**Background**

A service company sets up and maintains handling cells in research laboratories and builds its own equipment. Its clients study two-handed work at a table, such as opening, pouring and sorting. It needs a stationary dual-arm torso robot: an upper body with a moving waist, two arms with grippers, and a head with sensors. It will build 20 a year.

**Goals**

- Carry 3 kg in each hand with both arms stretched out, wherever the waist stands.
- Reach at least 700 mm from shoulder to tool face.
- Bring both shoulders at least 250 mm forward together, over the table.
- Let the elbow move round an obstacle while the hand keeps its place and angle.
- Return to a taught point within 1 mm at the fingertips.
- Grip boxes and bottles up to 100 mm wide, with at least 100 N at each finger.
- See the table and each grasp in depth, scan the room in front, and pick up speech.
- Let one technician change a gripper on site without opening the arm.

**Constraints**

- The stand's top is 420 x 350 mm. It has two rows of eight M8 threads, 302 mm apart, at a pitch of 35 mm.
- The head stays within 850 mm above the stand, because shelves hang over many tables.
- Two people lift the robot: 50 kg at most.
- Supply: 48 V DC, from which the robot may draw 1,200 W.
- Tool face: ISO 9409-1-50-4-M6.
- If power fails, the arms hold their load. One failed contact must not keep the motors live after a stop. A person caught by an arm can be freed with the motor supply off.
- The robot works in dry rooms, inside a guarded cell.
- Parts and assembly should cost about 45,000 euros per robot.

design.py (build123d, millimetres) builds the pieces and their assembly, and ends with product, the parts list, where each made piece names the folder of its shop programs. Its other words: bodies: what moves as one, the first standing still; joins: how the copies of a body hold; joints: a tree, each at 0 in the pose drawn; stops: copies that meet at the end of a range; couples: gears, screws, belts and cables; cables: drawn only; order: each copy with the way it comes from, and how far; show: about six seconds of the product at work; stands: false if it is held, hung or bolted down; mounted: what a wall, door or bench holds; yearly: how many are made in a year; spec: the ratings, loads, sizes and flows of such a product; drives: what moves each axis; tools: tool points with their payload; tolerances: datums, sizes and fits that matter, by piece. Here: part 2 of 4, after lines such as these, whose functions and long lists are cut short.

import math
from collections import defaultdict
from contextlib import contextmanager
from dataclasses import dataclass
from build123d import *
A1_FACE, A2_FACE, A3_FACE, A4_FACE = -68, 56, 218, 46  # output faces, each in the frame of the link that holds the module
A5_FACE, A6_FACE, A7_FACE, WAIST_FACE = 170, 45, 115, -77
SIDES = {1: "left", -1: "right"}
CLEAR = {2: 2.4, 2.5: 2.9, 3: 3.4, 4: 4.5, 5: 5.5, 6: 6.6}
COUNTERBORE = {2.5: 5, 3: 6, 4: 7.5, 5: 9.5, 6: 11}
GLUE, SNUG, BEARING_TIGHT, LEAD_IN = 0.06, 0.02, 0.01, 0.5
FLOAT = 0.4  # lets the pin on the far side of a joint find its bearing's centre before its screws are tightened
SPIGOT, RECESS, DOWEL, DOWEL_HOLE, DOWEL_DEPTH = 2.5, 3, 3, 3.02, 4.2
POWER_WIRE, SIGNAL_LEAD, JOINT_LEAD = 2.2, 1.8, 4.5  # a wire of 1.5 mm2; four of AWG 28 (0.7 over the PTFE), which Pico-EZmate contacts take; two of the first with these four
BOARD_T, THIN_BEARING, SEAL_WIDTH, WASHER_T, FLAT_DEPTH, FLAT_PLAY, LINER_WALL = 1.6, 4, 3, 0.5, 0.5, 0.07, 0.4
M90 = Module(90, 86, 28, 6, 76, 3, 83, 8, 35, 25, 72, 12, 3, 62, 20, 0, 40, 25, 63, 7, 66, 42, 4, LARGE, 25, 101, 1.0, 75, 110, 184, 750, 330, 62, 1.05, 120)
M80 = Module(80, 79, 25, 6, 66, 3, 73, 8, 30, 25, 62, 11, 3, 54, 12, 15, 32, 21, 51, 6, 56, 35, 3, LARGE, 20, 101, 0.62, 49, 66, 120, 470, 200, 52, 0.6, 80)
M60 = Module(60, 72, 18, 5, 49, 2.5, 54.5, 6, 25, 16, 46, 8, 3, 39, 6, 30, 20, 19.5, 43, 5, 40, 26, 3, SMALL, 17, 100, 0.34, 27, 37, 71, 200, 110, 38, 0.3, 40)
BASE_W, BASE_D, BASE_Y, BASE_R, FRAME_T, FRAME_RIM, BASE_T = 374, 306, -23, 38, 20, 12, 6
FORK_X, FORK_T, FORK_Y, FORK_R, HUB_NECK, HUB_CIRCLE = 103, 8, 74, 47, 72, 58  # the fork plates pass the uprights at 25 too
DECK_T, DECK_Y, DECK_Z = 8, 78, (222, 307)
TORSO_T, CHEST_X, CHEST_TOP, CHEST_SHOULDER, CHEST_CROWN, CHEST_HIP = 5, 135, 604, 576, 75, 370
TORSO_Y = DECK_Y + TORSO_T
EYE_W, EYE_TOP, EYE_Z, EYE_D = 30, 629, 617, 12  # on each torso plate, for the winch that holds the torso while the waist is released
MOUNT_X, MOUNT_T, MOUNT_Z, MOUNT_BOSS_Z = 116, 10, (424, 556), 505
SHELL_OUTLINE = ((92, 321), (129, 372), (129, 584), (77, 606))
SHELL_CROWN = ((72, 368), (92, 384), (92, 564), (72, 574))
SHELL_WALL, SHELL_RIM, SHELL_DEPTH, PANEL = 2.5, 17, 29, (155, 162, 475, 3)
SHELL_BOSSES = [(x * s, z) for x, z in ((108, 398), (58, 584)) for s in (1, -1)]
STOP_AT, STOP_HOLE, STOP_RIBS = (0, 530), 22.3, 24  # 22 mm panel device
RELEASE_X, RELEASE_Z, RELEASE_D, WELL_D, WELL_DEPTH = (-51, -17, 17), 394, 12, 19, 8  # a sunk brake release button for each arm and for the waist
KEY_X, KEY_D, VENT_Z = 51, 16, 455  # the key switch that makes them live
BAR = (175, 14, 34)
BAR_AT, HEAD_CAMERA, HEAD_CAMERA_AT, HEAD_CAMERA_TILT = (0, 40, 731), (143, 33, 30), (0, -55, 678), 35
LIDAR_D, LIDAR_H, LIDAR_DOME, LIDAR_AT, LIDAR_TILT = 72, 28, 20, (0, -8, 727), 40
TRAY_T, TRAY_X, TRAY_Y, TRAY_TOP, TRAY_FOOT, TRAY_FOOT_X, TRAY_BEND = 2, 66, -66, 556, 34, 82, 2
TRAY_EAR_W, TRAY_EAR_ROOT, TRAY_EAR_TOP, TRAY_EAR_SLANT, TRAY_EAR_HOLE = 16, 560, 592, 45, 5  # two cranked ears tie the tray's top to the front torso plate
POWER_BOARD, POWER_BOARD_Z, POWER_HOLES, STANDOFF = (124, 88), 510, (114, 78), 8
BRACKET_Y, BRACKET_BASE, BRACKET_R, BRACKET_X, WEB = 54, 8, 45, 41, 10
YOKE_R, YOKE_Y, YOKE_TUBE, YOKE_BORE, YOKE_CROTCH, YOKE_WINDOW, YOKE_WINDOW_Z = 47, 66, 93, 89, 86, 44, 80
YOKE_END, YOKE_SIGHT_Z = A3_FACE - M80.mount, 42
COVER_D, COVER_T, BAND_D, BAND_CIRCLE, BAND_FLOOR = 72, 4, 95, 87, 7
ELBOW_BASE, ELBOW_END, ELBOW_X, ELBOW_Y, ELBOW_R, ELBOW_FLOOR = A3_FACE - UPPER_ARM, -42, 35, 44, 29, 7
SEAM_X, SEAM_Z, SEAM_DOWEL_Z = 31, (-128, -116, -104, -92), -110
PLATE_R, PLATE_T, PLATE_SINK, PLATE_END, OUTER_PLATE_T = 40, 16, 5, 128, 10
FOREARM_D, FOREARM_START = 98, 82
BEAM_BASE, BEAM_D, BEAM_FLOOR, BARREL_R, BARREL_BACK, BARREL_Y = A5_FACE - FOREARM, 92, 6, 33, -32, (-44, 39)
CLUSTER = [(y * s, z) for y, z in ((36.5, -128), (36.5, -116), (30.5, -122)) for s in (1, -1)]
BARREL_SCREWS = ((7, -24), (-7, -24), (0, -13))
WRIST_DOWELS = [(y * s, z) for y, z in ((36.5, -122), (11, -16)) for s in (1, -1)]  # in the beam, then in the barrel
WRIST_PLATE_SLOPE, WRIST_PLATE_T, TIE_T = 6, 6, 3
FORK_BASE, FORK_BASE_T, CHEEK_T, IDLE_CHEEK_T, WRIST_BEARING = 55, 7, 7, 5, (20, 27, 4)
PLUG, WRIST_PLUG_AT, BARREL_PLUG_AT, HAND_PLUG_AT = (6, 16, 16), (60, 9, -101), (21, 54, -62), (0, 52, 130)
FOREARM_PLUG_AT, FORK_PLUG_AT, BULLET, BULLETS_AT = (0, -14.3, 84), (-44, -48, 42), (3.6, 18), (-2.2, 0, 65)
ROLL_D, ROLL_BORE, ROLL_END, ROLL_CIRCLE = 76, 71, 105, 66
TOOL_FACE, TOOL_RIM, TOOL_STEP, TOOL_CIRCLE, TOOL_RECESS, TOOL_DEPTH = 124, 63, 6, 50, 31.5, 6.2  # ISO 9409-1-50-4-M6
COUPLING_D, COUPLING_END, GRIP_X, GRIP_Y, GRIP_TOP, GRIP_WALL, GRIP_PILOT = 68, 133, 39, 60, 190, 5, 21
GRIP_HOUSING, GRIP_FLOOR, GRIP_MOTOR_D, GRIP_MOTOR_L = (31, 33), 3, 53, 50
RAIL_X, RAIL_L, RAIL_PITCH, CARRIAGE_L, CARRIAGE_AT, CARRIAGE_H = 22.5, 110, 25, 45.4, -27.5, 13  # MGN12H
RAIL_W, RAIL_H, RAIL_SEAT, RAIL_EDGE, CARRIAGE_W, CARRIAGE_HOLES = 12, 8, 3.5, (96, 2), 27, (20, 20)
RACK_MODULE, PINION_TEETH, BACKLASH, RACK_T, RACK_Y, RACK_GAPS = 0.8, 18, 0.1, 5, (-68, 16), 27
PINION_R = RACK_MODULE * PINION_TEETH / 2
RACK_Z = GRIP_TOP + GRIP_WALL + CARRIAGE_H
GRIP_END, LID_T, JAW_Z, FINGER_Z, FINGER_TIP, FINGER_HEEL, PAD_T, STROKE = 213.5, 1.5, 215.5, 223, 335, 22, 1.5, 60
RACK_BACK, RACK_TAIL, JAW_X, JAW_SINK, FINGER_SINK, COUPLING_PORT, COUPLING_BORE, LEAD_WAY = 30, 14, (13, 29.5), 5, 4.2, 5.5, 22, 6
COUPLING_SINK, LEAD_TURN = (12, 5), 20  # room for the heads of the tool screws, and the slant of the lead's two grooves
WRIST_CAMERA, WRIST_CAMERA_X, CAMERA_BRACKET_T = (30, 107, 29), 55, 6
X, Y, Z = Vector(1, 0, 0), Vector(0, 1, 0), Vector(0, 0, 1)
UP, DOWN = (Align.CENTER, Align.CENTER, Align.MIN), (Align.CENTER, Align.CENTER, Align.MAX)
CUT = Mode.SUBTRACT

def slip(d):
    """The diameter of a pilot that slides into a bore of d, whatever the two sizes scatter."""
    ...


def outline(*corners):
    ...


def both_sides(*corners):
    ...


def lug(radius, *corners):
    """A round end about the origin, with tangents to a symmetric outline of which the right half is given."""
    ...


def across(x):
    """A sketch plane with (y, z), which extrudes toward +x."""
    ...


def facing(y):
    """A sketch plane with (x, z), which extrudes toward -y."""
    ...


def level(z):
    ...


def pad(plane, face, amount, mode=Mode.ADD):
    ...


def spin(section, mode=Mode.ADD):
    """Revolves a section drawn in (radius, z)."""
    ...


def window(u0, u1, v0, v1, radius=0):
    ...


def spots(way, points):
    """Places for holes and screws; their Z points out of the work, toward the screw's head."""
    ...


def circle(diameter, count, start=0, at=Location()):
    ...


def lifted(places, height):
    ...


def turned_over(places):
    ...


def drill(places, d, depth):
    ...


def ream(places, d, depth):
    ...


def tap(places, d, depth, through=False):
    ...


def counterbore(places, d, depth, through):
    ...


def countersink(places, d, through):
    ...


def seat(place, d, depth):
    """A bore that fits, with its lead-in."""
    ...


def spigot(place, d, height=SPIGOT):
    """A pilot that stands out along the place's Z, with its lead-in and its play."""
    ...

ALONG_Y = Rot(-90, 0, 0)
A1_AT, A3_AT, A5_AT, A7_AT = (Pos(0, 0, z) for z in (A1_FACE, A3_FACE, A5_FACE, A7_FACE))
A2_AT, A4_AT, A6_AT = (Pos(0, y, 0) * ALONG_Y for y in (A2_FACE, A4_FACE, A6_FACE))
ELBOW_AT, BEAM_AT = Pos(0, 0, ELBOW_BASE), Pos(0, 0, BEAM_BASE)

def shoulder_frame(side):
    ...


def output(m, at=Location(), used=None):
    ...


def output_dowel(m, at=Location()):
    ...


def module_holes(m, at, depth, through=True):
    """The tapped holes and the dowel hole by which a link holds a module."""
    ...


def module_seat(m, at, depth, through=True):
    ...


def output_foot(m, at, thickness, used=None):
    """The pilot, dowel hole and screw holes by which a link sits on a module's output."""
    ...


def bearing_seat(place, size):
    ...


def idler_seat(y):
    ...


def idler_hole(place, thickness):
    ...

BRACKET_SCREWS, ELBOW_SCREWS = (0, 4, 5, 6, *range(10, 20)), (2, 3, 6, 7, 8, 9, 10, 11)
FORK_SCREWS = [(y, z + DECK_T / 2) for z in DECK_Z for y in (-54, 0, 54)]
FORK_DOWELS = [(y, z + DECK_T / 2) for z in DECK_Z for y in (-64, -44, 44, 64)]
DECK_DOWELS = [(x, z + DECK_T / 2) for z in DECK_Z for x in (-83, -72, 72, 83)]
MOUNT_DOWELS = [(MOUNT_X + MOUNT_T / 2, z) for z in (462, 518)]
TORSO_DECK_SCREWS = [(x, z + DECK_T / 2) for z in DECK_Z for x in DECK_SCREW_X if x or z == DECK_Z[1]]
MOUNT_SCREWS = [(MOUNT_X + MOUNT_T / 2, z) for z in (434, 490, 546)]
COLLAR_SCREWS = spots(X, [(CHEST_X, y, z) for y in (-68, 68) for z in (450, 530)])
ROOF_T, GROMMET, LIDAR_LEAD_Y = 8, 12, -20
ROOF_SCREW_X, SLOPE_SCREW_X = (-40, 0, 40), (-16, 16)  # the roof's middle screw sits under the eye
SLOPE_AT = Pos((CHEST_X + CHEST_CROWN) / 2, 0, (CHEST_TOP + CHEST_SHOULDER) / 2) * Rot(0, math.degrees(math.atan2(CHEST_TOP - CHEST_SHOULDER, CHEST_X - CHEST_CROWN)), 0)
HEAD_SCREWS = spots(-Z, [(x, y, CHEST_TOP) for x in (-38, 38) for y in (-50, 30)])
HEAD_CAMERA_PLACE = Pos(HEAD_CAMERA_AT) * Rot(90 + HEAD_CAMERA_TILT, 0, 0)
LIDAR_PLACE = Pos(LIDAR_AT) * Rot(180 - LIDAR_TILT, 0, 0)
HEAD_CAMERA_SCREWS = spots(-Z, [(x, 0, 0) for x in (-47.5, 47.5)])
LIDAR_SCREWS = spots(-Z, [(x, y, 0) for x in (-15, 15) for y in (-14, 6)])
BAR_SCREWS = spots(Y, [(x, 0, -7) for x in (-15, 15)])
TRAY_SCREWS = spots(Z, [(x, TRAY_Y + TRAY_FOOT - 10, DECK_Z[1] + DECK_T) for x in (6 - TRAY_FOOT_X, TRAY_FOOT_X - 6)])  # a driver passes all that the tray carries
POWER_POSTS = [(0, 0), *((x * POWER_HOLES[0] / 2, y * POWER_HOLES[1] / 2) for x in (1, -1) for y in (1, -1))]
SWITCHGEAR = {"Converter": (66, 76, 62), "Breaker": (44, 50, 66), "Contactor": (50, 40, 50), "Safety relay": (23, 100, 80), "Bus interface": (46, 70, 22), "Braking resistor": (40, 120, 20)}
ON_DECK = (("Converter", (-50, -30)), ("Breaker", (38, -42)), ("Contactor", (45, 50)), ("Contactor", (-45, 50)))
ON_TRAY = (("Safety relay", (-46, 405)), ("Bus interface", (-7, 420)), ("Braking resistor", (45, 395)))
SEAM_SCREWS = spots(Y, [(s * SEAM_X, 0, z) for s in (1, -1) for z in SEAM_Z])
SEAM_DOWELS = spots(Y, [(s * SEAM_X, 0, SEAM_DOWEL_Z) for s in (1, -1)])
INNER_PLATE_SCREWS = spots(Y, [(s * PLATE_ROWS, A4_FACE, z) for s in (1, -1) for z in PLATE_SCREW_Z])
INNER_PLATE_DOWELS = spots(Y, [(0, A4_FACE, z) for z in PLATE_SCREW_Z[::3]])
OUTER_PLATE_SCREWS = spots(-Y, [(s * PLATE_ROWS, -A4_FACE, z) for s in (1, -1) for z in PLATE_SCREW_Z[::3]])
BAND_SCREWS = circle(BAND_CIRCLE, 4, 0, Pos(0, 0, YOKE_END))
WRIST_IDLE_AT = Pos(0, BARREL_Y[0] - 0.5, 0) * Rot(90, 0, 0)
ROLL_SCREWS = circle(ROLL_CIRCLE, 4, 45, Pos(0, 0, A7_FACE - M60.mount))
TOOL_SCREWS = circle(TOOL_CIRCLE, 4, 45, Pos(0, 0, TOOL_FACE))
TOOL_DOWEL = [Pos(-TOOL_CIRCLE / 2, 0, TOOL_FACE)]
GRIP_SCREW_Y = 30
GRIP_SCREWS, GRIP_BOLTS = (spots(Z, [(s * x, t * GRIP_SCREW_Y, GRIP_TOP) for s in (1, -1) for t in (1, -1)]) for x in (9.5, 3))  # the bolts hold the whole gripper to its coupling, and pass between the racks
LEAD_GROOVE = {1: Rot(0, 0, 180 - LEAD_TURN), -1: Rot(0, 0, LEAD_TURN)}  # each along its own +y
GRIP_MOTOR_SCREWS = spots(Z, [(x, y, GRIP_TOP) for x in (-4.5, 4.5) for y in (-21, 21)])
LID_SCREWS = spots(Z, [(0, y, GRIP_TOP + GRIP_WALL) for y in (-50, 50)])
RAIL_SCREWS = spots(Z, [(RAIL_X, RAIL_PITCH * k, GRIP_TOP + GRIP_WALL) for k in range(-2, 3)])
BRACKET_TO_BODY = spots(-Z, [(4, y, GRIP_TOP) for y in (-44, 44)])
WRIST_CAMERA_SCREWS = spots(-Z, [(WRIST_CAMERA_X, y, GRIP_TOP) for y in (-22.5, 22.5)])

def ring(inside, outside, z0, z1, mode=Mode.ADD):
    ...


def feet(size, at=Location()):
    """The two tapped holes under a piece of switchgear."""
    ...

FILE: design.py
def make_deck(tier):
    """tier 0 carries the switchgear, tier 1 is the chest's floor."""
    z = DECK_Z[tier]
    with BuildPart() as part:
        with BuildSketch(level(z)):
            RectangleRounded(2 * FORK_X, 2 * DECK_Y, 2)
            if tier:
                add(outline((-72, -30, 10), (79, -30, 10), (79, 63, 14), (-44, 63, 10), (-72, 35, 10)), mode=CUT)
            else:
                add(window(-12, 76, -12, 24, 8), mode=CUT)
                add(window(-70, -22, 10, 28, 8), mode=CUT)
                add(window(-32, 32, 34, 63, 8), mode=CUT)
                add(window(50, 76, -60, -22, 8), mode=CUT)
                add(window(-38, 24, -63, -20, 8), mode=CUT)
        extrude(amount=DECK_T)
        for side in SIDES:
            tap(spots(side * X, [(side * FORK_X, y, h) for y, h in FORK_SCREWS if z < h < z + DECK_T]), 4, 10)
            tap(spots(side * Y, [(x, side * DECK_Y, h) for x, h in TORSO_DECK_SCREWS if z < h < z + DECK_T]), 4, 9)
            ream(spots(side * Y, [(x, side * DECK_Y, h) for x, h in DECK_DOWELS if z < h < z + DECK_T]), 4.02, 7.2)
            ream(spots(side * X, [(side * FORK_X, y, h) for y, h in FORK_DOWELS if z < h < z + DECK_T]), 4.02, 8.2)
        if tier:
            tap(TRAY_SCREWS, 4, DECK_T, through=True)
        else:
            drill([p for piece, at in ON_DECK for p in feet(SWITCHGEAR[piece], Pos(*at, z))], CLEAR[4], DECK_T)
    return part.part


# ---------------------------------------------------------------- chest and head

def torso_screws():
    """(x, z, thread) of the screws through a torso plate."""
    slope = [(SLOPE_AT * Pos(x, 0, -ROOF_T / 2)).position for x in SLOPE_SCREW_X]
    return ([(x, z, 4) for x, z in TORSO_DECK_SCREWS] + [(x, CHEST_TOP - ROOF_T / 2, 4) for x in ROOF_SCREW_X]
            + [(s * p.X, p.Z, 4) for p in slope for s in SIDES] + [(s * x, z, 5) for x, z in MOUNT_SCREWS for s in SIDES])


TORSO_DOWELS = spots(-Y, [(x, -TORSO_Y, z) for x, z in (*DECK_DOWELS, *both_sides(*MOUNT_DOWELS))])


def make_torso_plate():
    with BuildPart() as part:
        with BuildSketch(facing(-DECK_Y)):
            add(outline(*both_sides((90, 194, 3), (92, 240), (99, 314), (CHEST_X, CHEST_HIP), (CHEST_X, CHEST_SHOULDER + 2), (CHEST_CROWN, CHEST_TOP + 2),
                                     (EYE_W / 2, CHEST_TOP + 2, 3), (EYE_W / 2, EYE_TOP, 10))))
            add(outline(*both_sides((78, 332, 10), (98, 376, 10), (98, 552, 10), (62, 572, 10))), mode=CUT)
            for s in SIDES:
                add(outline((s * 10, 237, 5), (s * 81, 237, 5), (s * 87, 301, 5), (s * 10, 301, 5)), mode=CUT)
        extrude(amount=TORSO_T)
        for d in (4, 5):
            countersink(spots(-Y, [(x, -TORSO_Y, z) for x, z, thread in torso_screws() if thread == d]), d, TORSO_T)
        ream(TORSO_DOWELS, 4.02, TORSO_T + 0.5)
        tap(spots(-Y, [(x, -TORSO_Y, z) for x, z in BACK_BOSSES]), 4, TORSO_T, through=True)
        drill(spots(-Y, [(x, -TORSO_Y, z) for x, z in SHELL_BOSSES]), CLEAR[4], TORSO_T)
        drill(spots(-Y, [(0, -TORSO_Y, EYE_Z)]), EYE_D, TORSO_T)
    return part.part


BACK_BOSSES = [(x * s, z) for x, z in ((108, 416), (42, 584)) for s in (1, -1)]


def make_roof_plate():
    with BuildPart() as part:
        with BuildSketch(level(CHEST_TOP)):
            Rectangle(2 * CHEST_CROWN - 4, 2 * DECK_Y)
            add(window(-28, 28, -52, 34, 8), mode=CUT)
            add(window(-58, 58, 44, 64, 8), mode=CUT)
        extrude(amount=-ROOF_T)
        for s in SIDES:  # pocketed from below
            pad(level(CHEST_TOP - ROOF_T), window(s * 44, s * 69, -64, 36, 6.5), ROOF_T - 2, CUT)
        drill(lifted(HEAD_SCREWS, ROOF_T), CLEAR[4], ROOF_T)
        tap([p for s in SIDES for p in spots(s * Y, [(x, s * DECK_Y, CHEST_TOP - ROOF_T / 2) for x in ROOF_SCREW_X])], 4, 9)
    return part.part


def make_slope_plate():
    with BuildPart() as part:
        with BuildSketch():
            Rectangle(60, 2 * DECK_Y)
            for y0, y1 in ((-63, -36), (-4, 63)):
                add(window(-18, 18, y0, y1, 8), mode=CUT)
            with Locations((0, LIDAR_LEAD_Y)):
                Circle(GROMMET / 2, mode=CUT)
        extrude(amount=-ROOF_T)
        tap([p for s in SIDES for p in spots(s * Y, [(x, s * DECK_Y, -ROOF_T / 2) for x in SLOPE_SCREW_X])], 4, 9)
    return part.part


def make_shoulder_mount():
    """A plate with a boss whose face is square to A1"""
    axis = shoulder_frame(1) * A1_AT
    with BuildPart() as part:
        pad(across(MOUNT_X), window(-DECK_Y, DECK_Y, *MOUNT_Z), MOUNT_T)
        pad(across(MOUNT_X), window(-60, 60, MOUNT_Z[0] - 12, MOUNT_Z[0] + 24, 10.5), MOUNT_T, CUT)
        pad(across(MOUNT_X), window(-58, 58, MOUNT_Z[0] + 36, MOUNT_Z[1] - 22, 10.5), MOUNT_T / 2, CUT)
        with BuildSketch(across(MOUNT_X + MOUNT_T)):
            with Locations((0, MOUNT_BOSS_Z)):
                SlotOverall(100, 93, rotation=90)
        extrude(amount=45)
        with Locations(axis * Pos(0, 0, -M90.mount)):
            Cylinder(70, 60, align=UP, mode=CUT)
        module_seat(M90, axis, 44.5, through=False)
        tap([p for s in SIDES for p in spots(s * Y, [(x, s * DECK_Y, z) for x, z in MOUNT_SCREWS])], 5, 12.5)
        ream([p for s in SIDES for p in spots(s * Y, [(x, s * DECK_Y, z) for x, z in MOUNT_DOWELS])], 4.02, 7.2)
        tap(lifted(COLLAR_SCREWS, MOUNT_X + MOUNT_T - CHEST_X), 3, MOUNT_T, through=True)
    return part.part


COLLAR_ROWS = ((175, 519, 20, 53, 53), (162, 512, 15, 54, 56), (149, 504, 8, 56, 63), (140, 494, 3, 59, 74), (133.5, 482, 0, 63, 89))  # x, z, tilt, half depth, half height


def make_collar():
    def flare(wall, rows):
        return Solid.make_loft([Wire([Edge.make_ellipse(b - wall, a - wall - 0.01, Plane((x, 0, z), (-math.sin(math.radians(t)), 0, math.cos(math.radians(t))),
                                                                                         (math.cos(math.radians(t)), 0, math.sin(math.radians(t)))))]) for x, z, t, a, b in rows])
    with BuildPart() as part:
        pad(across(CHEST_X - 2.5), window(-DECK_Y + 0.3, DECK_Y - 0.3, CHEST_HIP, CHEST_SHOULDER - 3), 2.5)
        add(flare(0, COLLAR_ROWS))
        add(flare(2.8, [(176, 519.4, 20, 53, 53), *COLLAR_ROWS[1:-1], (131.5, 482, 0, 62, 86)]), mode=CUT)
        with Locations(*lifted(COLLAR_SCREWS, -2)):
            Cylinder(4, CHEST_X - 2 - MOUNT_X - MOUNT_T, align=DOWN)
        drill(COLLAR_SCREWS, CLEAR[3], CHEST_X - MOUNT_X - MOUNT_T)
    return part.part


def shell_body(wall):
    """The chest's outside, or with a wall the room in it, toward -y."""
    def section(corners, y):
        face = outline(*both_sides(*corners))
        return facing(y) * (face.outer_wire().offset_2d(-wall, Kind.INTERSECTION) if wall else face.outer_wire())
    return Solid.make_loft([section(SHELL_OUTLINE, -TORSO_Y + bool(wall)), section(SHELL_OUTLINE, -TORSO_Y - SHELL_RIM + wall * 0.8), section(SHELL_CROWN, -TORSO_Y - SHELL_DEPTH + wall)], ruled=True)


def shell_bosses(points):
    for x, z in points:
        add(Solid.make_cylinder(5.5, SHELL_DEPTH, Plane((x, -TORSO_Y, z), z_dir=-Y)).intersect(shell_body(SHELL_WALL / 2)))


def make_chest_shell():
    width, height, z, proud = PANEL
    front = -TORSO_Y - SHELL_DEPTH
    with BuildPart() as part:
        add(shell_body(0))
        pad(facing(front), window(-width / 2, width / 2, z - height / 2, z + height / 2, 8), proud)
        chamfer(part.faces().sort_by(Axis.Y)[0].edges(), 2)
        add(shell_body(SHELL_WALL), mode=CUT)
        pad(facing(front + SHELL_WALL), window(-width / 2 + 4, width / 2 - 4, z - height / 2 + 4, z + height / 2 - 4, 5), proud, CUT)
        shell_bosses(SHELL_BOSSES)
        drill(spots(Y, [(x, -TORSO_Y, z) for x, z in SHELL_BOSSES]), 5, 10)
    return part.part


def make_back_shell():
    """Drawn like the chest shell and fitted turned round"""
    back = -TORSO_Y - SHELL_DEPTH
    screws = spots(-Y, [(x, back, z) for x, z in BACK_BOSSES])
    wells = spots(-Y, [(-x, back, RELEASE_Z) for x in RELEASE_X])
    with BuildPart() as ribs:  # they lead a slap on the stop button into the torso plate
        with BuildSketch(facing(-TORSO_Y)), Locations(STOP_AT):
            with GridLocations(0, 2 * STOP_RIBS, 1, 2):
                Rectangle(2 * CHEST_X, SHELL_WALL)
            with GridLocations(2 * STOP_RIBS, 0, 2, 1):
                Rectangle(SHELL_WALL, 2 * STOP_RIBS)
        extrude(amount=SHELL_DEPTH)
        add(shell_body(SHELL_WALL / 2), mode=Mode.INTERSECT)
    with BuildPart() as part:
        add(shell_body(0))
        add(shell_body(SHELL_WALL), mode=CUT)
        add(ribs.part)
        shell_bosses(BACK_BOSSES)
        counterbore(screws, 4, SHELL_DEPTH - 7, SHELL_DEPTH)
        drill(spots(-Y, [(STOP_AT[0], back, STOP_AT[1])]), STOP_HOLE, SHELL_WALL)
        with Locations(*wells):
            Cylinder(WELL_D / 2 + SHELL_WALL, WELL_DEPTH + SHELL_WALL, align=DOWN)
        drill(wells, WELL_D, WELL_DEPTH)
        drill(wells, RELEASE_D + 0.3, WELL_DEPTH + SHELL_WALL)
        drill(spots(-Y, [(-KEY_X, back, RELEASE_Z)]), KEY_D + 0.3, SHELL_WALL)
        with BuildSketch(facing(back)):
            with Locations((0, VENT_Z)), GridLocations(70, 10, 2, 8):
                SlotOverall(56, 4)
        extrude(amount=-SHELL_WALL, mode=CUT)
    return part.part


def make_head_bracket():
    width, height, depth = HEAD_CAMERA
    front = ((47, CHEST_TOP), (47, 628), (81, 666, 3), (74, 676), (54, 684, 10), (42, 695, 20), (21, 697), (21, 742, 3))
    side = ((-60, CHEST_TOP), (-60, 645), (-68, 660), (-58, 684), (-30, 696), (-14, 696), (-14, 736), (-9, 739), (22, 730), (BAR_AT[1], 730), (BAR_AT[1], CHEST_TOP))
    with BuildPart() as room:
        pad(facing(BAR_AT[1]), outline(*both_sides((30, CHEST_TOP), (30, 616), (44, 620), (44, 629), (74, 664), (70, 673), (51, 680), (38, 691))), 120)
        pad(across(-90), outline((-57, CHEST_TOP), (-57, 660), (-54, 681), (-29, 692), (BAR_AT[1] - 3, 692), (BAR_AT[1] - 3, CHEST_TOP)), 180, Mode.INTERSECT)
        with Locations(HEAD_CAMERA_PLACE * Pos(0, 0, -5)):
            Box(width + 20, height + 7, depth + 20, align=UP, mode=CUT)
        with Locations(LIDAR_PLACE):
            Cylinder(LIDAR_D / 2 + 4, LIDAR_H + LIDAR_DOME + 4, align=UP, mode=CUT)
    with BuildPart() as part:
        pad(facing(BAR_AT[1]), outline(*both_sides(*front)), 120)
        pad(across(-90), outline(*side), 180, Mode.INTERSECT)
        add(room.part, mode=CUT)
        with Locations(HEAD_CAMERA_PLACE):
            Box(width + 1, height + 1, depth + 10, align=UP, mode=CUT)
        with Locations(LIDAR_PLACE):
            Cylinder(LIDAR_D / 2 + 1, LIDAR_H + LIDAR_DOME + 1, align=UP, mode=CUT)
        drill(HEAD_SCREWS, 5, 10)
        for place, screws, d in ((HEAD_CAMERA_PLACE, HEAD_CAMERA_SCREWS, 4), (LIDAR_PLACE, LIDAR_SCREWS, 3)):
            counterbore([place * p for p in lifted(screws, 85)], d, 80, 85)
        drill([Pos(BAR_AT) * p for p in BAR_SCREWS], 4, 6)
        drill(spots(Y, [(0, BAR_AT[1], 717)]), 16, 16)  # the bar's lead
        drill(spots(Z, [(0, 29, 716)]), 9, 50)
        drill(spots(-Y, [(0, -54, 665)]), 9, 24)  # the camera's lead
    return part.part


def make_bar():
    with BuildPart() as part:
        pad(facing(BAR[1]), window(-BAR[0] / 2, BAR[0] / 2, -BAR[2] / 2, BAR[2] / 2, 2), BAR[1])
        drill(lifted(BAR_SCREWS, BAR[1]), CLEAR[3], BAR[1])
    return part.part


def make_camera(width, height, depth, lenses, screws, d):
    """Its back is z = 0 and it looks along +z."""
    with BuildPart() as part:
        pad(level(0), window(-width / 2, width / 2, -height / 2, height / 2, height * 0.4), depth)
        chamfer(part.faces().sort_by(Axis.Z)[0].edges(), 1.5)
        pad(level(depth), window(-width / 2 + 2, width / 2 - 2, -height / 2 + 2, height / 2 - 2, height * 0.4 - 2), -2, CUT)
        drill(screws, d, 2 * d)
    return part.part


def make_head_camera(width, height, depth, *more):
    with BuildPart() as part:
        add(make_camera(width, height, depth, *more))
        with Locations((0, height / 2, depth / 3)), GridLocations(4, 0, 24, 1):
            Box(2, 3, depth / 3, mode=CUT)  # vents along its top
    return part.part


def make_camera_glass(width, height, depth, lenses, screws, d):
    with BuildPart() as part:
        pad(level(depth), window(-width / 2 + 2, width / 2 - 2, -height / 2 + 2, height / 2 - 2, height * 0.4 - 2), -2)
        drill([Pos(x, 0, depth) for x in lenses], height / 3, 0.8)
    return part.part


HEAD_CAMERA_FORM = (*HEAD_CAMERA, (-55, -13, 11, 55), HEAD_CAMERA_SCREWS, 4)
WRIST_CAMERA_FORM = (WRIST_CAMERA[1], WRIST_CAMERA[0], WRIST_CAMERA[2], (-38, -20, 14, 38), spots(-Z, [(p.position.Y, 0, 0) for p in WRIST_CAMERA_SCREWS]), 3)


def make_lidar():
    r = LIDAR_D / 2
    with BuildPart() as part:
        spin(outline((0, 0), (r, 0, -2), (r, LIDAR_H, 2), (0, LIDAR_H)))
        with Locations(*circle(LIDAR_D, 36, 0, Pos(0, 0, 12))):
            Box(4, 2.4, 13, mode=CUT)  # cooling fins
        drill(LIDAR_SCREWS, 3, 7)
    return part.part


def make_lidar_dome():
    with BuildPart() as part:
        spin(outline((0, LIDAR_H), (LIDAR_D / 2 - 3, LIDAR_H), (LIDAR_D / 2 - 6, LIDAR_H + LIDAR_DOME, 19), (0, LIDAR_H + LIDAR_DOME)))
    return part.part


TRAY_FACE = Pos(0, TRAY_Y + TRAY_T, 0) * ALONG_Y * Rot(0, 0, 180)  # on it, x runs to the robot's right and y upward
TRAY_EAR_SCREWS = spots(Y, [(x, TRAY_T - DECK_Y, z) for x, z in BACK_BOSSES if z > TRAY_TOP])
TRAY_EAR_KNEE = TRAY_EAR_ROOT + (DECK_Y + TRAY_Y) / math.tan(math.radians(TRAY_EAR_SLANT))


def tray_outline(bottom, top=TRAY_EAR_TOP):
    """With two windows that air the power board's back."""
    inside, outside = (abs(TRAY_EAR_SCREWS[0].position.X) + s * TRAY_EAR_W / 2 for s in (-1, 1))
    ear = ((outside, TRAY_TOP, 2), (outside, top, 3), (inside, top, 3), (inside, TRAY_TOP, 2))
    plate = outline(*both_sides((TRAY_FOOT_X, bottom), (TRAY_FOOT_X, 328), (TRAY_X, 344), (TRAY_X, TRAY_TOP), *ear))
    return plate.make_holes([window(s * 10, s * 50, POWER_BOARD_Z - 32, POWER_BOARD_Z + 32, 6).outer_wire() for s in SIDES])


def make_tray():
    z, inner, toe = DECK_Z[1] + DECK_T, TRAY_Y + TRAY_T, TRAY_Y + TRAY_FOOT
    outer_bend, mitre = TRAY_BEND + TRAY_T, TRAY_T * math.tan(math.radians(TRAY_EAR_SLANT / 2))
    ear = ((inner, TRAY_EAR_ROOT + mitre, outer_bend), (TRAY_T - DECK_Y, TRAY_EAR_KNEE + mitre, TRAY_BEND), (TRAY_T - DECK_Y, TRAY_EAR_TOP),
           (-DECK_Y, TRAY_EAR_TOP), (-DECK_Y, TRAY_EAR_KNEE, outer_bend), (TRAY_Y, TRAY_EAR_ROOT, TRAY_BEND))
    with BuildPart() as part:
        pad(across(-TRAY_FOOT_X), outline((TRAY_Y, z, outer_bend), (toe, z), (toe, z + TRAY_T), (inner, z + TRAY_T, TRAY_BEND), *ear), 2 * TRAY_FOOT_X)
        pad(facing(toe), tray_outline(z), toe + DECK_Y, Mode.INTERSECT)
        drill(lifted(TRAY_SCREWS, TRAY_T), CLEAR[4], TRAY_T)
        drill(TRAY_EAR_SCREWS, TRAY_EAR_HOLE, TRAY_T)
        drill([TRAY_FACE * Pos(x, POWER_BOARD_Z + y) for x, y in POWER_POSTS], 4.2, TRAY_T)
        drill([p for piece, at in ON_TRAY for p in feet(SWITCHGEAR[piece], TRAY_FACE * Pos(*at, -TRAY_T))], CLEAR[4], TRAY_T)
    return part.part


def make_power_board():
    with BuildPart() as part:
        with BuildSketch():
            Rectangle(*POWER_BOARD)
            with Locations(*POWER_POSTS):
                Circle(1.6, mode=CUT)
        extrude(amount=BOARD_T)
    return part.part


def make_switchgear(size):
    with BuildPart() as part:
        pad(level(0), window(-size[0] / 2, size[0] / 2, -size[1] / 2, size[1] / 2, 2), size[2])
        drill(feet(size), 4, 8)
    return part.part


def make_breaker():
    size = SWITCHGEAR["Breaker"]
    with BuildPart() as part:
        add(make_switchgear(size))
        pad(facing(-size[1] / 2), window(-14, 14, 22, 56), -14, CUT)
        pad(facing(-size[1] / 2 + 14), window(-9, 9, 34, 42, 2), 16)  # toggle
    return part.part


def make_stop_button():
    with BuildPart() as part:
        spin(outline((0, 24), (20, 24, 6), (20, 14), (11, 12), (11, 4), (15, 4), (15, 0), (11, 0), (11, -14), (10, -14), (10, -42), (0, -42)))
    return part.part


def make_release_button():
    r = RELEASE_D / 2
    with BuildPart() as part:
        spin(outline((0, 3), (r - 1.5, 3, -0.5), (r - 1.5, 1.5), (r + 1, 1.5, -0.5), (r + 1, 0), (r, 0), (r, -10), (r - 1, -10), (r - 1, -18), (0, -18)))
    return part.part


def make_key_switch():
    r = KEY_D / 2
    with BuildPart() as part:
        spin(outline((0, 3), (r + 1.5, 3, -1), (r + 1.5, 0), (r, 0), (r, -10), (r - 1, -10), (r - 1, -26), (0, -26)))
        pad(level(3), window(-1, 1, -3.5, 3.5), -12, CUT)
    return part.part


def make_panel_socket(d):
    r = d / 2
    with BuildPart() as part:
        spin(outline((0, 12), (r, 12, -1), (r, 3), (r + 1.8, 3), (r + 1.8, 0), (r, 0), (r, -10), (r - 1, -10), (r - 1, -FRAME_RIM - 6), (0, -FRAME_RIM - 6)))
        drill([Pos(0, 0, 12)], d - 3, 8)
    return part.part


# ---------------------------------------------------------------- arm

def make_shoulder_bracket():
    floor, ring_y = A1_FACE + BRACKET_BASE, A2_FACE - M90.mount
    with BuildPart() as part:
        pad(facing(BRACKET_Y), lug(BRACKET_R, (BRACKET_X, A1_FACE)), 2 * BRACKET_Y)
        for y0, y1 in ((-BRACKET_Y + WEB, ring_y - WEB), (ring_y, BRACKET_Y - 6)):
            pad(across(-BRACKET_R), window(y0, y1, floor, BRACKET_R + 10, 5.5), 2 * BRACKET_R, CUT)
        with BuildSketch(facing(BRACKET_Y)):  # the front wall hugs the reducer
            Circle(M90.d / 2 + 1)
            add(window(-50, 50, -24, 50))
        extrude(amount=6, mode=CUT)
        with BuildSketch(facing(-BRACKET_Y + WEB)):  # the rear cheek
            add(window(-50, 50, floor + 6, 50))
            add(lug(24, (BRACKET_X + 1.5, floor + 6)), mode=CUT)
        extrude(amount=WEB, mode=CUT)
        module_seat(M90, A2_AT, WEB)
        idler_seat(-BRACKET_Y)
        output_foot(M90, A1_AT, BRACKET_BASE, BRACKET_SCREWS)
        drill([A1_AT * Pos(0, 0, BRACKET_BASE)], 13.5, BRACKET_BASE + SPIGOT)
    return part.part


def fork_gap(y0, y1, tip, crotch, radius):
    """The room between two cheeks, with a flared mouth."""
    return outline((y0 - 1.5, tip - 1), (y1 + 1.5, tip - 1), (y1, tip + 2.5), (y1, crotch, radius), (y0, crotch, radius), (y0, tip + 2.5))


def yoke_section():
    flare = math.ceil(math.hypot(YOKE_R, YOKE_Y)) + 1
    return outline((YOKE_BORE / 2, -YOKE_R), (flare, -YOKE_R), (flare, 64, 24), (YOKE_TUBE / 2, 114, 36), (YOKE_TUBE / 2, YOKE_END - 8), (YOKE_TUBE / 2 - 0.5, YOKE_END - 8),
                   (YOKE_TUBE / 2 - 0.5, YOKE_END, -0.3), (M80.body / 2, YOKE_END, -LEAD_IN), (M80.body / 2, YOKE_END - WEB), (YOKE_BORE / 2, YOKE_END - WEB))


YOKE_IDLER, ELBOW_IDLER = Pos(0, -YOKE_Y, 0) * Rot(90, 0, 0), Pos(0, -A4_FACE - OUTER_PLATE_T, 0) * Rot(90, 0, 0)


def make_yoke():
    with BuildPart() as part:
        pad(facing(YOKE_Y), lug(YOKE_R, (YOKE_R, YOKE_END + 10)), 2 * YOKE_Y)
        chamfer(part.faces().filter_by(Axis.Y).edges(), 1.5)
        spin(yoke_section(), Mode.INTERSECT)
        pad(across(-YOKE_R), fork_gap(-A2_FACE, A2_FACE, -YOKE_R, YOKE_CROTCH, 24), 2 * YOKE_R, CUT)
        drill(spots(Y, [(0, YOKE_Y, YOKE_WINDOW_Z)]), YOKE_WINDOW, 2 * YOKE_Y)
        drill(spots(Y, [(0, YOKE_Y, YOKE_SIGHT_Z)]), 3, YOKE_Y - A2_FACE)  # a sight hole over the reducer's rim
        for s in (1, -1):  # vents beside the A3 motor
            pad(across(-YOKE_R), Pos(s * 26, 0) * window(-8, 8, 146, 168, 4.5), 2 * YOKE_R, CUT)
        with BuildSketch(facing(-YOKE_Y)):  # the rear cheek is pocketed
            add(lug(YOKE_R - 6, (YOKE_R - 6, 50, 8.5)))
            Circle(24, mode=CUT)
        extrude(amount=-6, mode=CUT)
        face = A2_AT * Pos(0, 0, YOKE_Y - A2_FACE)
        drill([face], COVER_D + 0.5, COVER_T)
        seat(face * Pos(0, 0, -COVER_T), M90.recess, YOKE_Y - A2_FACE - COVER_T)
        drill(output(M90, face), CLEAR[3], YOKE_Y - A2_FACE)
        ream(lifted(output_dowel(M90, face), -COVER_T), DOWEL_HOLE, YOKE_Y - A2_FACE - COVER_T + 0.5)
        idler_hole(YOKE_IDLER, YOKE_Y - A2_FACE)
        module_holes(M80, A3_AT, WEB)
        tap(BAND_SCREWS, 2.5, 6.5)
    return part.part


def shoulder_cover_section():
    top, pilot = YOKE_Y - A2_FACE, slip(M90.recess) / 2
    return outline((7, -SPIGOT), (pilot, -SPIGOT, -LEAD_IN), (pilot, top - COVER_T), (COVER_D / 2, top - COVER_T), (COVER_D / 2, top, -LEAD_IN), (21, top), (9, 1), (7, 1))


def make_shoulder_cover():
    top = YOKE_Y - A2_FACE
    with BuildPart() as part:
        spin(shoulder_cover_section())
        counterbore(lifted(output(M90), top), 3, 3, COVER_T)
        ream(turned_over(lifted(output_dowel(M90), top - COVER_T)), DOWEL_HOLE, 2.2)
    return part.part


def make_band():
    """The dark guard round the A3 reducer."""
    with BuildPart() as part:
        spin(outline((M80.d / 2 + 0.4, YOKE_END, -LEAD_IN), (BAND_D / 2, YOKE_END, -LEAD_IN), (BAND_D / 2, A3_FACE - 2, -1.5), (M80.d / 2 + 0.4, A3_FACE - 2)))
        with Locations(*circle(BAND_CIRCLE + 2.6, 16, 0, Pos(0, 0, YOKE_END + BAND_FLOOR))):
            Box(7.2, 5.4, 30, align=UP, mode=CUT)
        drill(lifted(BAND_SCREWS, BAND_FLOOR), CLEAR[2.5], BAND_FLOOR)
    return part.part


def elbow_shell(side, z0, z1):
    """Half of the lower upper arm, toward +y or -y."""
    pad(level(z0), outline(*both_sides((ELBOW_X, 0), (ELBOW_X, side * ELBOW_Y, ELBOW_R))), z1 - z0)


def elbow_pocket(side, z0, z1):
    """The window, and the stepped room behind it"""
    boss, wall = SEAM_X - 4, ELBOW_X - 3
    for face, depth in ((outline(*both_sides((boss, z0, 8.5), (boss, SEAM_Z[-1] + 5, 12), (wall, SEAM_Z[-1] + 15, 12), (wall, z1, 8.5))), 20),
                        (window(-boss + 0.5, boss - 0.5, z0, z1, 8.5), 32), (window(-20, 20, z0, z1, 8.5), 38)):
        pad(facing(0), face, -side * depth, CUT)
    pad(facing(0), window(-11, 11, -122, -58, 8.5), -side * ELBOW_Y, CUT)


def make_elbow_housing():
    floor, ring_y = ELBOW_BASE + ELBOW_FLOOR, A4_FACE - M80.mount
    with BuildPart() as part:
        elbow_shell(1, ELBOW_BASE, ELBOW_END)
        elbow_shell(-1, ELBOW_BASE, floor)
        pad(facing(ring_y), lug(M80.d / 2 + 1, (ELBOW_X, ELBOW_END)), WEB)
        elbow_pocket(1, floor, ELBOW_END - 6)
        pad(facing(ELBOW_Y), window(-11, 11, ELBOW_END - 9, ELBOW_END + 10, 4.5), ELBOW_Y - 21, CUT)  # lets a driver reach the flange screws
        module_seat(M80, A4_AT, WEB)
        output_foot(M80, ELBOW_AT, ELBOW_FLOOR, ELBOW_SCREWS)
        drill([ELBOW_AT * Pos(0, 0, ELBOW_FLOOR)], 13.5, ELBOW_FLOOR + SPIGOT)
        for s in (1, -1):
            for z in SEAM_Z:
                pad(facing(ELBOW_Y), Pos(s * (SEAM_X + 6.8), z) * window(-10, 10, -3.3, 3.3, 3.25), ELBOW_Y - 10, CUT)
        drill(lifted(SEAM_SCREWS, 10), CLEAR[3], 10)
        ream(turned_over(SEAM_DOWELS), DOWEL_HOLE, DOWEL_DEPTH)
    return part.part


def make_elbow_cover():
    start, cheek, r = ELBOW_BASE + ELBOW_FLOOR + 0.2, -ELBOW_Y + 9, 20
    with BuildPart() as part:
        elbow_shell(-1, start, r)
        pad(facing(0), lug(r, (ELBOW_X + 1, ELBOW_END - 30), (ELBOW_X + 1, start)), ELBOW_Y, Mode.INTERSECT)
        pad(across(-ELBOW_X), outline((0, SEAM_Z[-1] + 6), (cheek, ELBOW_END + 4, 8), (cheek, r), (0, r)), 2 * ELBOW_X, CUT)
        elbow_pocket(-1, start - 10, ELBOW_END - 2)
        pad(facing(0), window(-SEAM_X, SEAM_X, start - 10, start + 3.5, 3.2), 11, CUT)  # room for two screw heads
        pad(facing(0), window(-7, 7, ELBOW_END - 8, -r, 3.2), ELBOW_Y, CUT)  # room for the A4 driver's plug
        idler_seat(-ELBOW_Y)
        tap(SEAM_SCREWS, 3, 7.5)
        ream(SEAM_DOWELS, DOWEL_HOLE, DOWEL_DEPTH)
    return part.part


def make_inner_elbow_plate():
    top = A4_AT * Pos(0, 0, PLATE_T)
    with BuildPart() as part:
        pad(facing(A4_FACE + PLATE_T), lug(PLATE_R, (PLATE_R, 78, 30), (22, PLATE_END, 10)), PLATE_T)
        chamfer(part.faces().sort_by(Axis.Y)[-1].edges(), 5)
        pad(facing(A4_FACE), window(-34, 34, 33, 83, 8), -PLATE_T + 3, CUT)
        output_foot(M80, A4_AT, PLATE_T)
        drill(output(M80, top), COUNTERBORE[3], PLATE_SINK)
        drill([top], 14, PLATE_T + SPIGOT)
        drill([top], 30, 4)
        counterbore(lifted(INNER_PLATE_SCREWS, PLATE_T), 3, PLATE_SINK, PLATE_T)
        ream(turned_over(INNER_PLATE_DOWELS), DOWEL_HOLE, DOWEL_DEPTH)
    return part.part

def make_outer_elbow_plate():
    with BuildPart() as part:
        with BuildSketch(facing(-A4_FACE)):
            add(lug(26, (18, PLATE_END, 6)))
            add(window(-13, 13, 30, 80, 8), mode=CUT)
            add(window(-9, 9, 96, 114, 5), mode=CUT)
        extrude(amount=OUTER_PLATE_T)
        idler_hole(ELBOW_IDLER, OUTER_PLATE_T)
        counterbore(lifted(OUTER_PLATE_SCREWS, OUTER_PLATE_T), 3, 3.5, OUTER_PLATE_T)
    return part.part


FOREARM_WALL = A5_FACE - M60.mount


def forearm_section():
    r, end = FOREARM_D / 2, A5_FACE - 1
    return outline((36, FOREARM_START), (r, FOREARM_START, -2), (r, PLATE_END + 12, 60), (BEAM_D / 2, end, -LEAD_IN), (BEAM_D / 2 - 2.5, end), (BEAM_D / 2 - 2.5, FOREARM_WALL),
                   (M60.body / 2, FOREARM_WALL, -LEAD_IN), (M60.body / 2, FOREARM_WALL - 6), (36, FOREARM_WALL - 6))


def make_forearm():
    with BuildPart() as part:
        spin(forearm_section())
        with BuildSketch(level(FOREARM_START)) as room:
            Circle(FOREARM_D / 2 - 2.5)
            Rectangle(FOREARM_D, 2 * (A4_FACE - 6), mode=Mode.INTERSECT)
            fillet([v for v in room.vertices() if abs(v.Y) > 1], 8.5)
        extrude(amount=FOREARM_WALL - 6 - FOREARM_START, mode=CUT)
        for s in (1, -1):
            pad(facing(s * A4_FACE), window(-30, 30, FOREARM_START - 1, PLATE_END), -s * 5, CUT)
        pad(across(-FOREARM_D / 2), window(-10, 10, 94, 126, 8), FOREARM_D, CUT)
        drill(circle(72, 6, 0, Pos(0, 0, FOREARM_WALL)), 11, 6)  # air for the A5 motor
        tap(INNER_PLATE_SCREWS + OUTER_PLATE_SCREWS, 3, 6, through=True)
        ream(INNER_PLATE_DOWELS, DOWEL_HOLE, DOWEL_DEPTH)
        module_holes(M60, A5_AT, 6)
    return part.part


def wrist_screws(side):
    return spots(side * X, [(side * BARREL_R, y, z) for y, z in (*CLUSTER, *BARREL_SCREWS)])


def wrist_dowels(side):
    return spots(side * X, [(side * BARREL_R, y, z) for y, z in WRIST_DOWELS])


def make_wrist_beam():
    floor = BEAM_BASE + BEAM_FLOOR
    with BuildPart() as part:
        with Locations(BEAM_AT):
            Cylinder(BEAM_D / 2, BEAM_FLOOR, align=UP)
        pad(across(-BARREL_R), outline(*both_sides((BEAM_D / 2 + 0.5, floor), (41.5, -134, 10), (41.5, -110, 10), (27, BARREL_BACK))), 2 * BARREL_R)  # no undercut at the flange
        pad(across(-BARREL_R), outline(*both_sides((27, floor, 5.2), (27, -115, 6), (37, -104, 5.2), (24, BARREL_BACK))), 2 * BARREL_R, CUT)
        pad(facing(BEAM_D / 2 + 1), window(-21, 21, floor + 6, -106, 6.5), BEAM_D + 2, CUT)  # a window in each side
        pad(facing(BEAM_D / 2), Pos(BARREL_PLUG_AT[0], 0) * window(-6.5, 6.5, -90, -40, 6.4), BEAM_D, CUT)  # the lead passes to its plug here
        output_foot(M60, BEAM_AT, BEAM_FLOOR)
        drill([BEAM_AT * Pos(0, 0, BEAM_FLOOR)], 12, BEAM_FLOOR + SPIGOT)
        ream(wrist_dowels(1)[:2], DOWEL_HOLE, DOWEL_DEPTH)
        for s in (1, -1):
            tap(wrist_screws(s)[:len(CLUSTER)], 3, 8)
    return part.part


def wrist_plate_outline():
    return Pos(0, -20) * lug(17, (42, -90, 12), (42, -114, 8))


def wrist_plate_sink(z):
    """How high above the beam the heads of the wrist plate's screws sit."""
    return 10 if z < -100 else 4


def make_wrist_plate():
    with BuildPart() as part:
        pad(across(BARREL_R), wrist_plate_outline(), 25)
        with Locations(Pos(BARREL_R + WRIST_PLATE_T, 0, 0) * Rot(0, 90 - WRIST_PLATE_SLOPE, 0)):
            Box(400, 200, 30, align=UP, mode=CUT)
        pad(across(BARREL_R), outline(*both_sides((16, -32, 6), (37, -106, 5.2), (25, -116, 6), (25, -131, 5.2))), 6.5, CUT)
        pad(across(BARREL_R), outline(*both_sides((23, -76, 6), (32, -104, 5.2), (24, -112, 6), (24, -130, 5.2))), 11, CUT)
        with BuildSketch(across(BARREL_R)):
            with Locations((0, -101)):
                Circle(22)
        extrude(amount=25, mode=CUT)
        for place in wrist_screws(1):
            counterbore(lifted([place], 25), 3, 25 - wrist_plate_sink(place.position.Z), 25)
        ream(turned_over(wrist_dowels(1)), DOWEL_HOLE, DOWEL_DEPTH)
    return part.part


def make_wrist_tie():
    """The flat plate under the wrist"""
    with BuildPart() as part:
        with BuildSketch(across(-BARREL_R)):
            add(wrist_plate_outline())
            add(outline(*both_sides((11, -38, 5), (29, -104, 6), (20, -126, 6))), mode=CUT)
        extrude(amount=-TIE_T)
        drill(lifted(wrist_screws(-1), TIE_T), CLEAR[3], TIE_T)
    return part.part


def make_plug():
    """A joint lead's power plug and signal plug side by side in their sockets, drawn as one"""
    with BuildPart() as part:
        pad(level(-PLUG[2] / 2), outline(*both_sides((PLUG[0] / 2, -PLUG[1] / 2, 2.5), (PLUG[0] / 2, PLUG[1] / 2, -0.8))), PLUG[2])
    return part.part


def make_bullets():
    """Two single-pole plugs side by side in their sockets, drawn as one"""
    d, length = BULLET
    with BuildPart() as part:
        with BuildSketch():
            SlotOverall(2 * d, d, rotation=90)
        extrude(amount=length)
    return part.part


def make_wrist_barrel():
    back, front = BARREL_Y
    idler = spots(-Y, [(0, back, 0)])[0]
    with BuildPart() as part:
        pad(facing(front), lug(BARREL_R, (BARREL_R, BARREL_BACK, 6)), front - back)
        chamfer(part.faces().filter_by(Axis.Y).edges(), 1)
        drill(spots(Y, [(0, front, 0)]), M60.d + 0.6, front - A6_FACE + M60.mount)
        module_seat(M60, A6_AT, A6_FACE - M60.mount - back - 5.5, through=False)
        bearing_seat(idler, WRIST_BEARING)
        drill([idler], WRIST_BEARING[1] - 2, 6)
        pad(level(BARREL_BACK), outline(*both_sides((27, -37, 5.2), (27, -12, 5.2), (21.5, -12), (21.5, 10, 5.2))), 24, CUT)  # the lead comes in from the beam
        for s in (1, -1):
            pad(level(-2), Pos(s * (BARREL_R + 1), 0) * window(-2, 2, back, front), BARREL_R, CUT)  # the step between the barrel and its square foot
            pad(level(4), Pos(s * BARREL_R, 29) * window(-23, 23, -4, 4, 3.2), BARREL_R, CUT)  # a slot over the reducer
            tap(wrist_screws(s)[len(CLUSTER):], 3, 8)
            ream(wrist_dowels(s)[2:], DOWEL_HOLE, DOWEL_DEPTH)
    return part.part


def make_wrist_fork():
    inner, outer, end = WRIST_IDLE_AT.position.Y, A6_FACE + CHEEK_T, FORK_BASE + FORK_BASE_T
    back = inner - IDLE_CHEEK_T
    with BuildPart() as part:
        pad(facing(outer), lug(24, (29, FORK_BASE), (29, end)), outer - back)
        pad(across(-30), fork_gap(inner, A6_FACE, -24.5, FORK_BASE, 4.2), 60, CUT)
        pad(level(FORK_BASE), outline(*both_sides((29, -38), (ROLL_D / 2, -20, 20), (ROLL_D / 2, 20, 20), (29, 38))), FORK_BASE_T)
        spigot(Pos(0, 0, end), ROLL_BORE, 1.5)
        drill([Pos(0, 0, end + 1.5)], M60.body + 3, FORK_BASE_T + 1.5)
        tap(lifted(ROLL_SCREWS, end + 1.5 - ROLL_SCREWS[0].position.Z), 3, FORK_BASE_T + 1.5, through=True)
        seat(A6_AT * Pos(0, 0, CHEEK_T), M60.recess, CHEEK_T)
        drill(lifted(output(M60, A6_AT), CHEEK_T), CLEAR[3], CHEEK_T)
        ream(lifted(output_dowel(M60, A6_AT), CHEEK_T), DOWEL_HOLE, CHEEK_T + 0.5)
        seat(WRIST_IDLE_AT * Pos(0, 0, IDLE_CHEEK_T), M60.recess + FLOAT, IDLE_CHEEK_T)
        tap(lifted(output(M60, WRIST_IDLE_AT, (0, 2, 4)), IDLE_CHEEK_T), 3, IDLE_CHEEK_T, through=True)
    return part.part


WRIST_COVER_T, BONDED_DOWEL_HOLE = 3, 3.1  # fork and output place the dowel; the cover only holds its tail


def wrist_cover_section():
    """z = 0 is the fork's outside. The same piece centres the fork on the output and runs in the far bearing."""
    r, end = (M60.recess - SNUG) / 2, -CHEEK_T - SPIGOT
    return outline((GROMMET / 2, WRIST_COVER_T, -LEAD_IN), (23.5, WRIST_COVER_T, -LEAD_IN), (23.5, 0), (r, 0), (r, end, -LEAD_IN), (GROMMET / 2, end))


def make_wrist_cover():
    with BuildPart() as part:
        spin(wrist_cover_section())
        drill(lifted(output(M60), WRIST_COVER_T), CLEAR[3], WRIST_COVER_T)
        drill(lifted(output_dowel(M60), WRIST_COVER_T), BONDED_DOWEL_HOLE, WRIST_COVER_T)
    return part.part


def roll_housing_section():
    start, wall = FORK_BASE + FORK_BASE_T, A7_FACE - M60.mount
    return outline((ROLL_BORE / 2, start, -LEAD_IN), (ROLL_D / 2, start, -LEAD_IN), (ROLL_D / 2, ROLL_END, -0.3), (ROLL_D / 2 - 1.7, ROLL_END), (ROLL_D / 2 - 1.7, wall), (M60.body / 2, wall, -LEAD_IN),
                   (M60.body / 2, wall - 6), (ROLL_BORE / 2, wall - 6))


def make_roll_housing():
    with BuildPart() as part:
        spin(roll_housing_section())
        module_holes(M60, A7_AT, 6)
        drill(ROLL_SCREWS, CLEAR[3], 6)
    return part.part


def tool_flange_section():
    pilot = slip(M60.recess) / 2
    return outline((5.5, A7_FACE - SPIGOT), (pilot, A7_FACE - SPIGOT, -LEAD_IN), (pilot, A7_FACE), (ROLL_D / 2 - 2, A7_FACE), (ROLL_D / 2 - 2, ROLL_END + 1), (ROLL_D / 2, ROLL_END + 1, -0.3),
                   (ROLL_D / 2, TOOL_FACE - TOOL_STEP, -1), (TOOL_RIM / 2, TOOL_FACE - TOOL_STEP), (TOOL_RIM / 2, TOOL_FACE, -LEAD_IN), (TOOL_RECESS / 2, TOOL_FACE, -LEAD_IN), (TOOL_RECESS / 2, TOOL_FACE - TOOL_DEPTH), (5.5, TOOL_FACE - TOOL_DEPTH))


def make_tool_flange():
    thickness = TOOL_FACE - A7_FACE
    with BuildPart() as part:
        spin(tool_flange_section())
        counterbore(lifted(output(M60, A7_AT), thickness), 3, 4, thickness)
        ream(turned_over(output_dowel(M60, A7_AT)), DOWEL_HOLE, DOWEL_DEPTH)
        tap(TOOL_SCREWS, 6, thickness, through=True)
        ream(TOOL_DOWEL, 6.02, TOOL_DEPTH)
    return part.part


# ---------------------------------------------------------------- gripper

def coupling_section():
    pilot, nose = slip(TOOL_RECESS) / 2, slip(28) / 2
    return outline((COUPLING_BORE / 2, TOOL_FACE - 3), (pilot, TOOL_FACE - 3, -LEAD_IN), (pilot, TOOL_FACE), (COUPLING_D / 2, TOOL_FACE, -LEAD_IN), (COUPLING_D / 2, COUPLING_END, -LEAD_IN), (nose, COUPLING_END),
                   (nose, COUPLING_END + 2, -LEAD_IN), (COUPLING_BORE / 2, COUPLING_END + 2))


def make_coupling():
    thickness = COUPLING_END - TOOL_FACE
    with BuildPart() as part:
        spin(coupling_section())
        drill(turned_over(TOOL_SCREWS), CLEAR[6], thickness)
        drill(lifted(TOOL_SCREWS, thickness), *COUPLING_SINK)
        tap(lifted(GRIP_BOLTS, COUPLING_END - GRIP_TOP), 3, thickness, through=True)
        ream(turned_over(TOOL_DOWEL), 6.02, thickness + 0.5)
        drill(spots(X, [(COUPLING_D / 2, 0, TOOL_FACE + thickness / 2)]), COUPLING_PORT, COUPLING_D / 2 - 9)
        for turn in LEAD_GROOVE.values():  # the gripper's lead drops in, bush and plug on, as the gripper is put on
            pad(level(COUPLING_END - LEAD_WAY), turn * window(-LEAD_WAY / 2, LEAD_WAY / 2, 0, COUPLING_D), LEAD_WAY + 2, CUT)
    return part.part


def make_lead_bush():
    """Its two lips keep it in the coupling's groove, which the gripper's housing shuts."""
    half, inner, outer = LEAD_WAY / 2, COUPLING_BORE / 2 - 1, COUPLING_D / 2
    with BuildPart() as part:
        pad(level(COUPLING_END), outline(*both_sides((half + 1, inner - 2), (half + 1, inner), (half, inner), (half, outer), (half + 1, outer), (half + 1, outer + 2))), -LEAD_WAY)
        drill(spots(Y, [(0, outer + 2, COUPLING_END - half)]), JOINT_LEAD, outer)
    return part.part


def make_gripper_housing():
    (x, y), floor, waist = GRIP_HOUSING, COUPLING_END + GRIP_FLOOR, GRIP_MOTOR_D / 2 + 0.7
    with BuildPart() as part:
        pad(level(COUPLING_END), window(-x, x, -y, y, 16), GRIP_TOP - COUPLING_END)
        pad(level(floor), outline(*both_sides((13, -waist), (22, -30, 8.5), (29, -22, 8.5), (29, 22, 8.5), (22, 30, 8.5), (13, waist))), GRIP_TOP - COUPLING_END, CUT)
        seat(spots(-Z, [(0, 0, COUPLING_END)])[0], 28, GRIP_FLOOR)
        drill(GRIP_BOLTS + turned_over(lifted(GRIP_BOLTS, COUPLING_END - GRIP_TOP)), CLEAR[3], (GRIP_TOP - COUPLING_END) / 2 + 0.5)  # from both ends
        ream(turned_over(lifted(TOOL_DOWEL, COUPLING_END - TOOL_FACE)), 6.02, GRIP_FLOOR + 0.5)
        tap(GRIP_SCREWS, 3, 8.5)
    return part.part


def make_gripper_body():
    floor, reach, tips = GRIP_TOP + GRIP_WALL, STROKE + CARRIAGE_AT + CARRIAGE_L / 2, PINION_R - RACK_MODULE
    side = RAIL_X + CARRIAGE_W / 2 + 0.5
    with BuildPart() as part:
        pad(level(GRIP_TOP), window(-GRIP_X, GRIP_X, -GRIP_Y, GRIP_Y, 2), GRIP_END - GRIP_TOP)
        pad(level(floor), window(-side, side, -reach, reach, 3.2), GRIP_END - floor, CUT)
        for turn in (0, 180):
            with BuildSketch(level(floor).rotated((0, 0, turn))):  # each rail is pushed against this edge as it is tightened, which sets the rack's distance from the pinion
                add(window(RAIL_X + RAIL_W / 2, side, -reach, reach))
                for s in (1, -1):
                    add(window(RAIL_X, side, s * RAIL_EDGE[0] / 2, s * reach, 3.2), mode=CUT)
            extrude(amount=RAIL_EDGE[1])
            for gate in (window(tips - 0.5, RACK_BACK + 0.5, 0, GRIP_Y), window(tips - 0.5, RACK_TAIL + 0.5, -GRIP_Y, 0)):  # each rack comes out at one end, and its tail at the other
                pad(level(RACK_Z - 0.5), Rot(0, 0, turn) * gate, GRIP_END - RACK_Z + 0.5, CUT)
        seat(spots(-Z, [(0, 0, GRIP_TOP)])[0], GRIP_PILOT, GRIP_WALL)
        drill(lifted(GRIP_SCREWS + GRIP_BOLTS + GRIP_MOTOR_SCREWS, GRIP_WALL), CLEAR[3], GRIP_WALL)
        tap([Rot(0, 0, turn) * p for p in RAIL_SCREWS for turn in (0, 180)] + LID_SCREWS + BRACKET_TO_BODY, 3, GRIP_WALL, through=True)
    return part.part


def make_gripper_lid():
    """Keeps grease in and crumbs out"""
    height = GRIP_END + LID_T - GRIP_TOP - GRIP_WALL
    with BuildPart() as part:
        with BuildSketch(level(GRIP_END)):
            RectangleRounded(2 * GRIP_X, 2 * GRIP_Y, 2)
            with PolarLocations(0, 2):
                add(window(JAW_X[0] - 0.5, GRIP_X + 5, PAD_T - 0.5, GRIP_Y + 5, 1), mode=CUT)
            with GridLocations(0, 2 * GRIP_SCREW_Y, 1, 2):  # for the gripper's four bolts
                SlotOverall(12.5, 6.5, mode=CUT)
        extrude(amount=LID_T)
        with Locations(*LID_SCREWS):
            Cylinder(4.5, height, align=UP)
        counterbore(lifted(LID_SCREWS, height), 3, height - 4, height)
    return part.part


def make_gripper_motor():
    with BuildPart() as part:
        ring(0, GRIP_MOTOR_D, GRIP_TOP - GRIP_MOTOR_L, GRIP_TOP)
        ring(0, slip(GRIP_PILOT), GRIP_TOP, GRIP_TOP + 2)
        drill([Pos(0, 0, GRIP_TOP + 2)], SHAFT_D + 0.1, 10)
        drill(GRIP_MOTOR_SCREWS, 3, 7)
    return part.part


SHAFT_D, SHAFT_FLAT, PINION_HUB, PINION_HUB_L = 6, 2.5, 12, 6


def make_gripper_shaft():
    with BuildPart() as part:
        ring(0, SHAFT_D, GRIP_TOP - 7.9, RACK_Z + RACK_T)
        pad(level(RACK_Z - PINION_HUB_L), window(SHAFT_FLAT, SHAFT_D, -SHAFT_D, SHAFT_D), PINION_HUB_L + RACK_T, CUT)
    return part.part


SET_SCREW_AT = spots(X, [(PINION_HUB / 2, 0, RACK_Z - PINION_HUB_L / 2)])


def involute_tooth():
    pressure = math.radians(20)
    base, tip, root = PINION_R * math.cos(pressure), PINION_R + 1.1 * RACK_MODULE, PINION_R - 1.25 * RACK_MODULE
    involute = lambda r: math.tan(a := math.acos(base / r)) - a
    half = (math.pi * RACK_MODULE / 2 - BACKLASH / 2) / 2 / PINION_R + involute(PINION_R)
    flank = [(r * math.cos(half - involute(r)), r * math.sin(half - involute(r)), 0) for r in (base + (tip - base) * k / 5 for k in range(6))]
    other, foot = [(x, -y, 0) for x, y, _ in flank], (root - 0.2, root * math.sin(half) + 0.05, 0)
    under = (foot[0], -foot[1], 0)
    return Face(Wire([Edge.make_line(under, other[0]), Edge.make_spline(other), Edge.make_three_point_arc(other[-1], (tip, 0, 0), flank[-1]), Edge.make_spline(flank[::-1]),
                      Edge.make_line(flank[0], foot), Edge.make_line(foot, under)]))


def pinion_section():
    hub, tip, foot = PINION_HUB / 2, PINION_R + RACK_MODULE, RACK_Z - PINION_HUB_L
    return outline((SHAFT_FLAT, foot, -1), (hub, foot, -0.3), (hub, RACK_Z), (tip, RACK_Z), (tip, RACK_Z + RACK_T), (SHAFT_FLAT, RACK_Z + RACK_T))
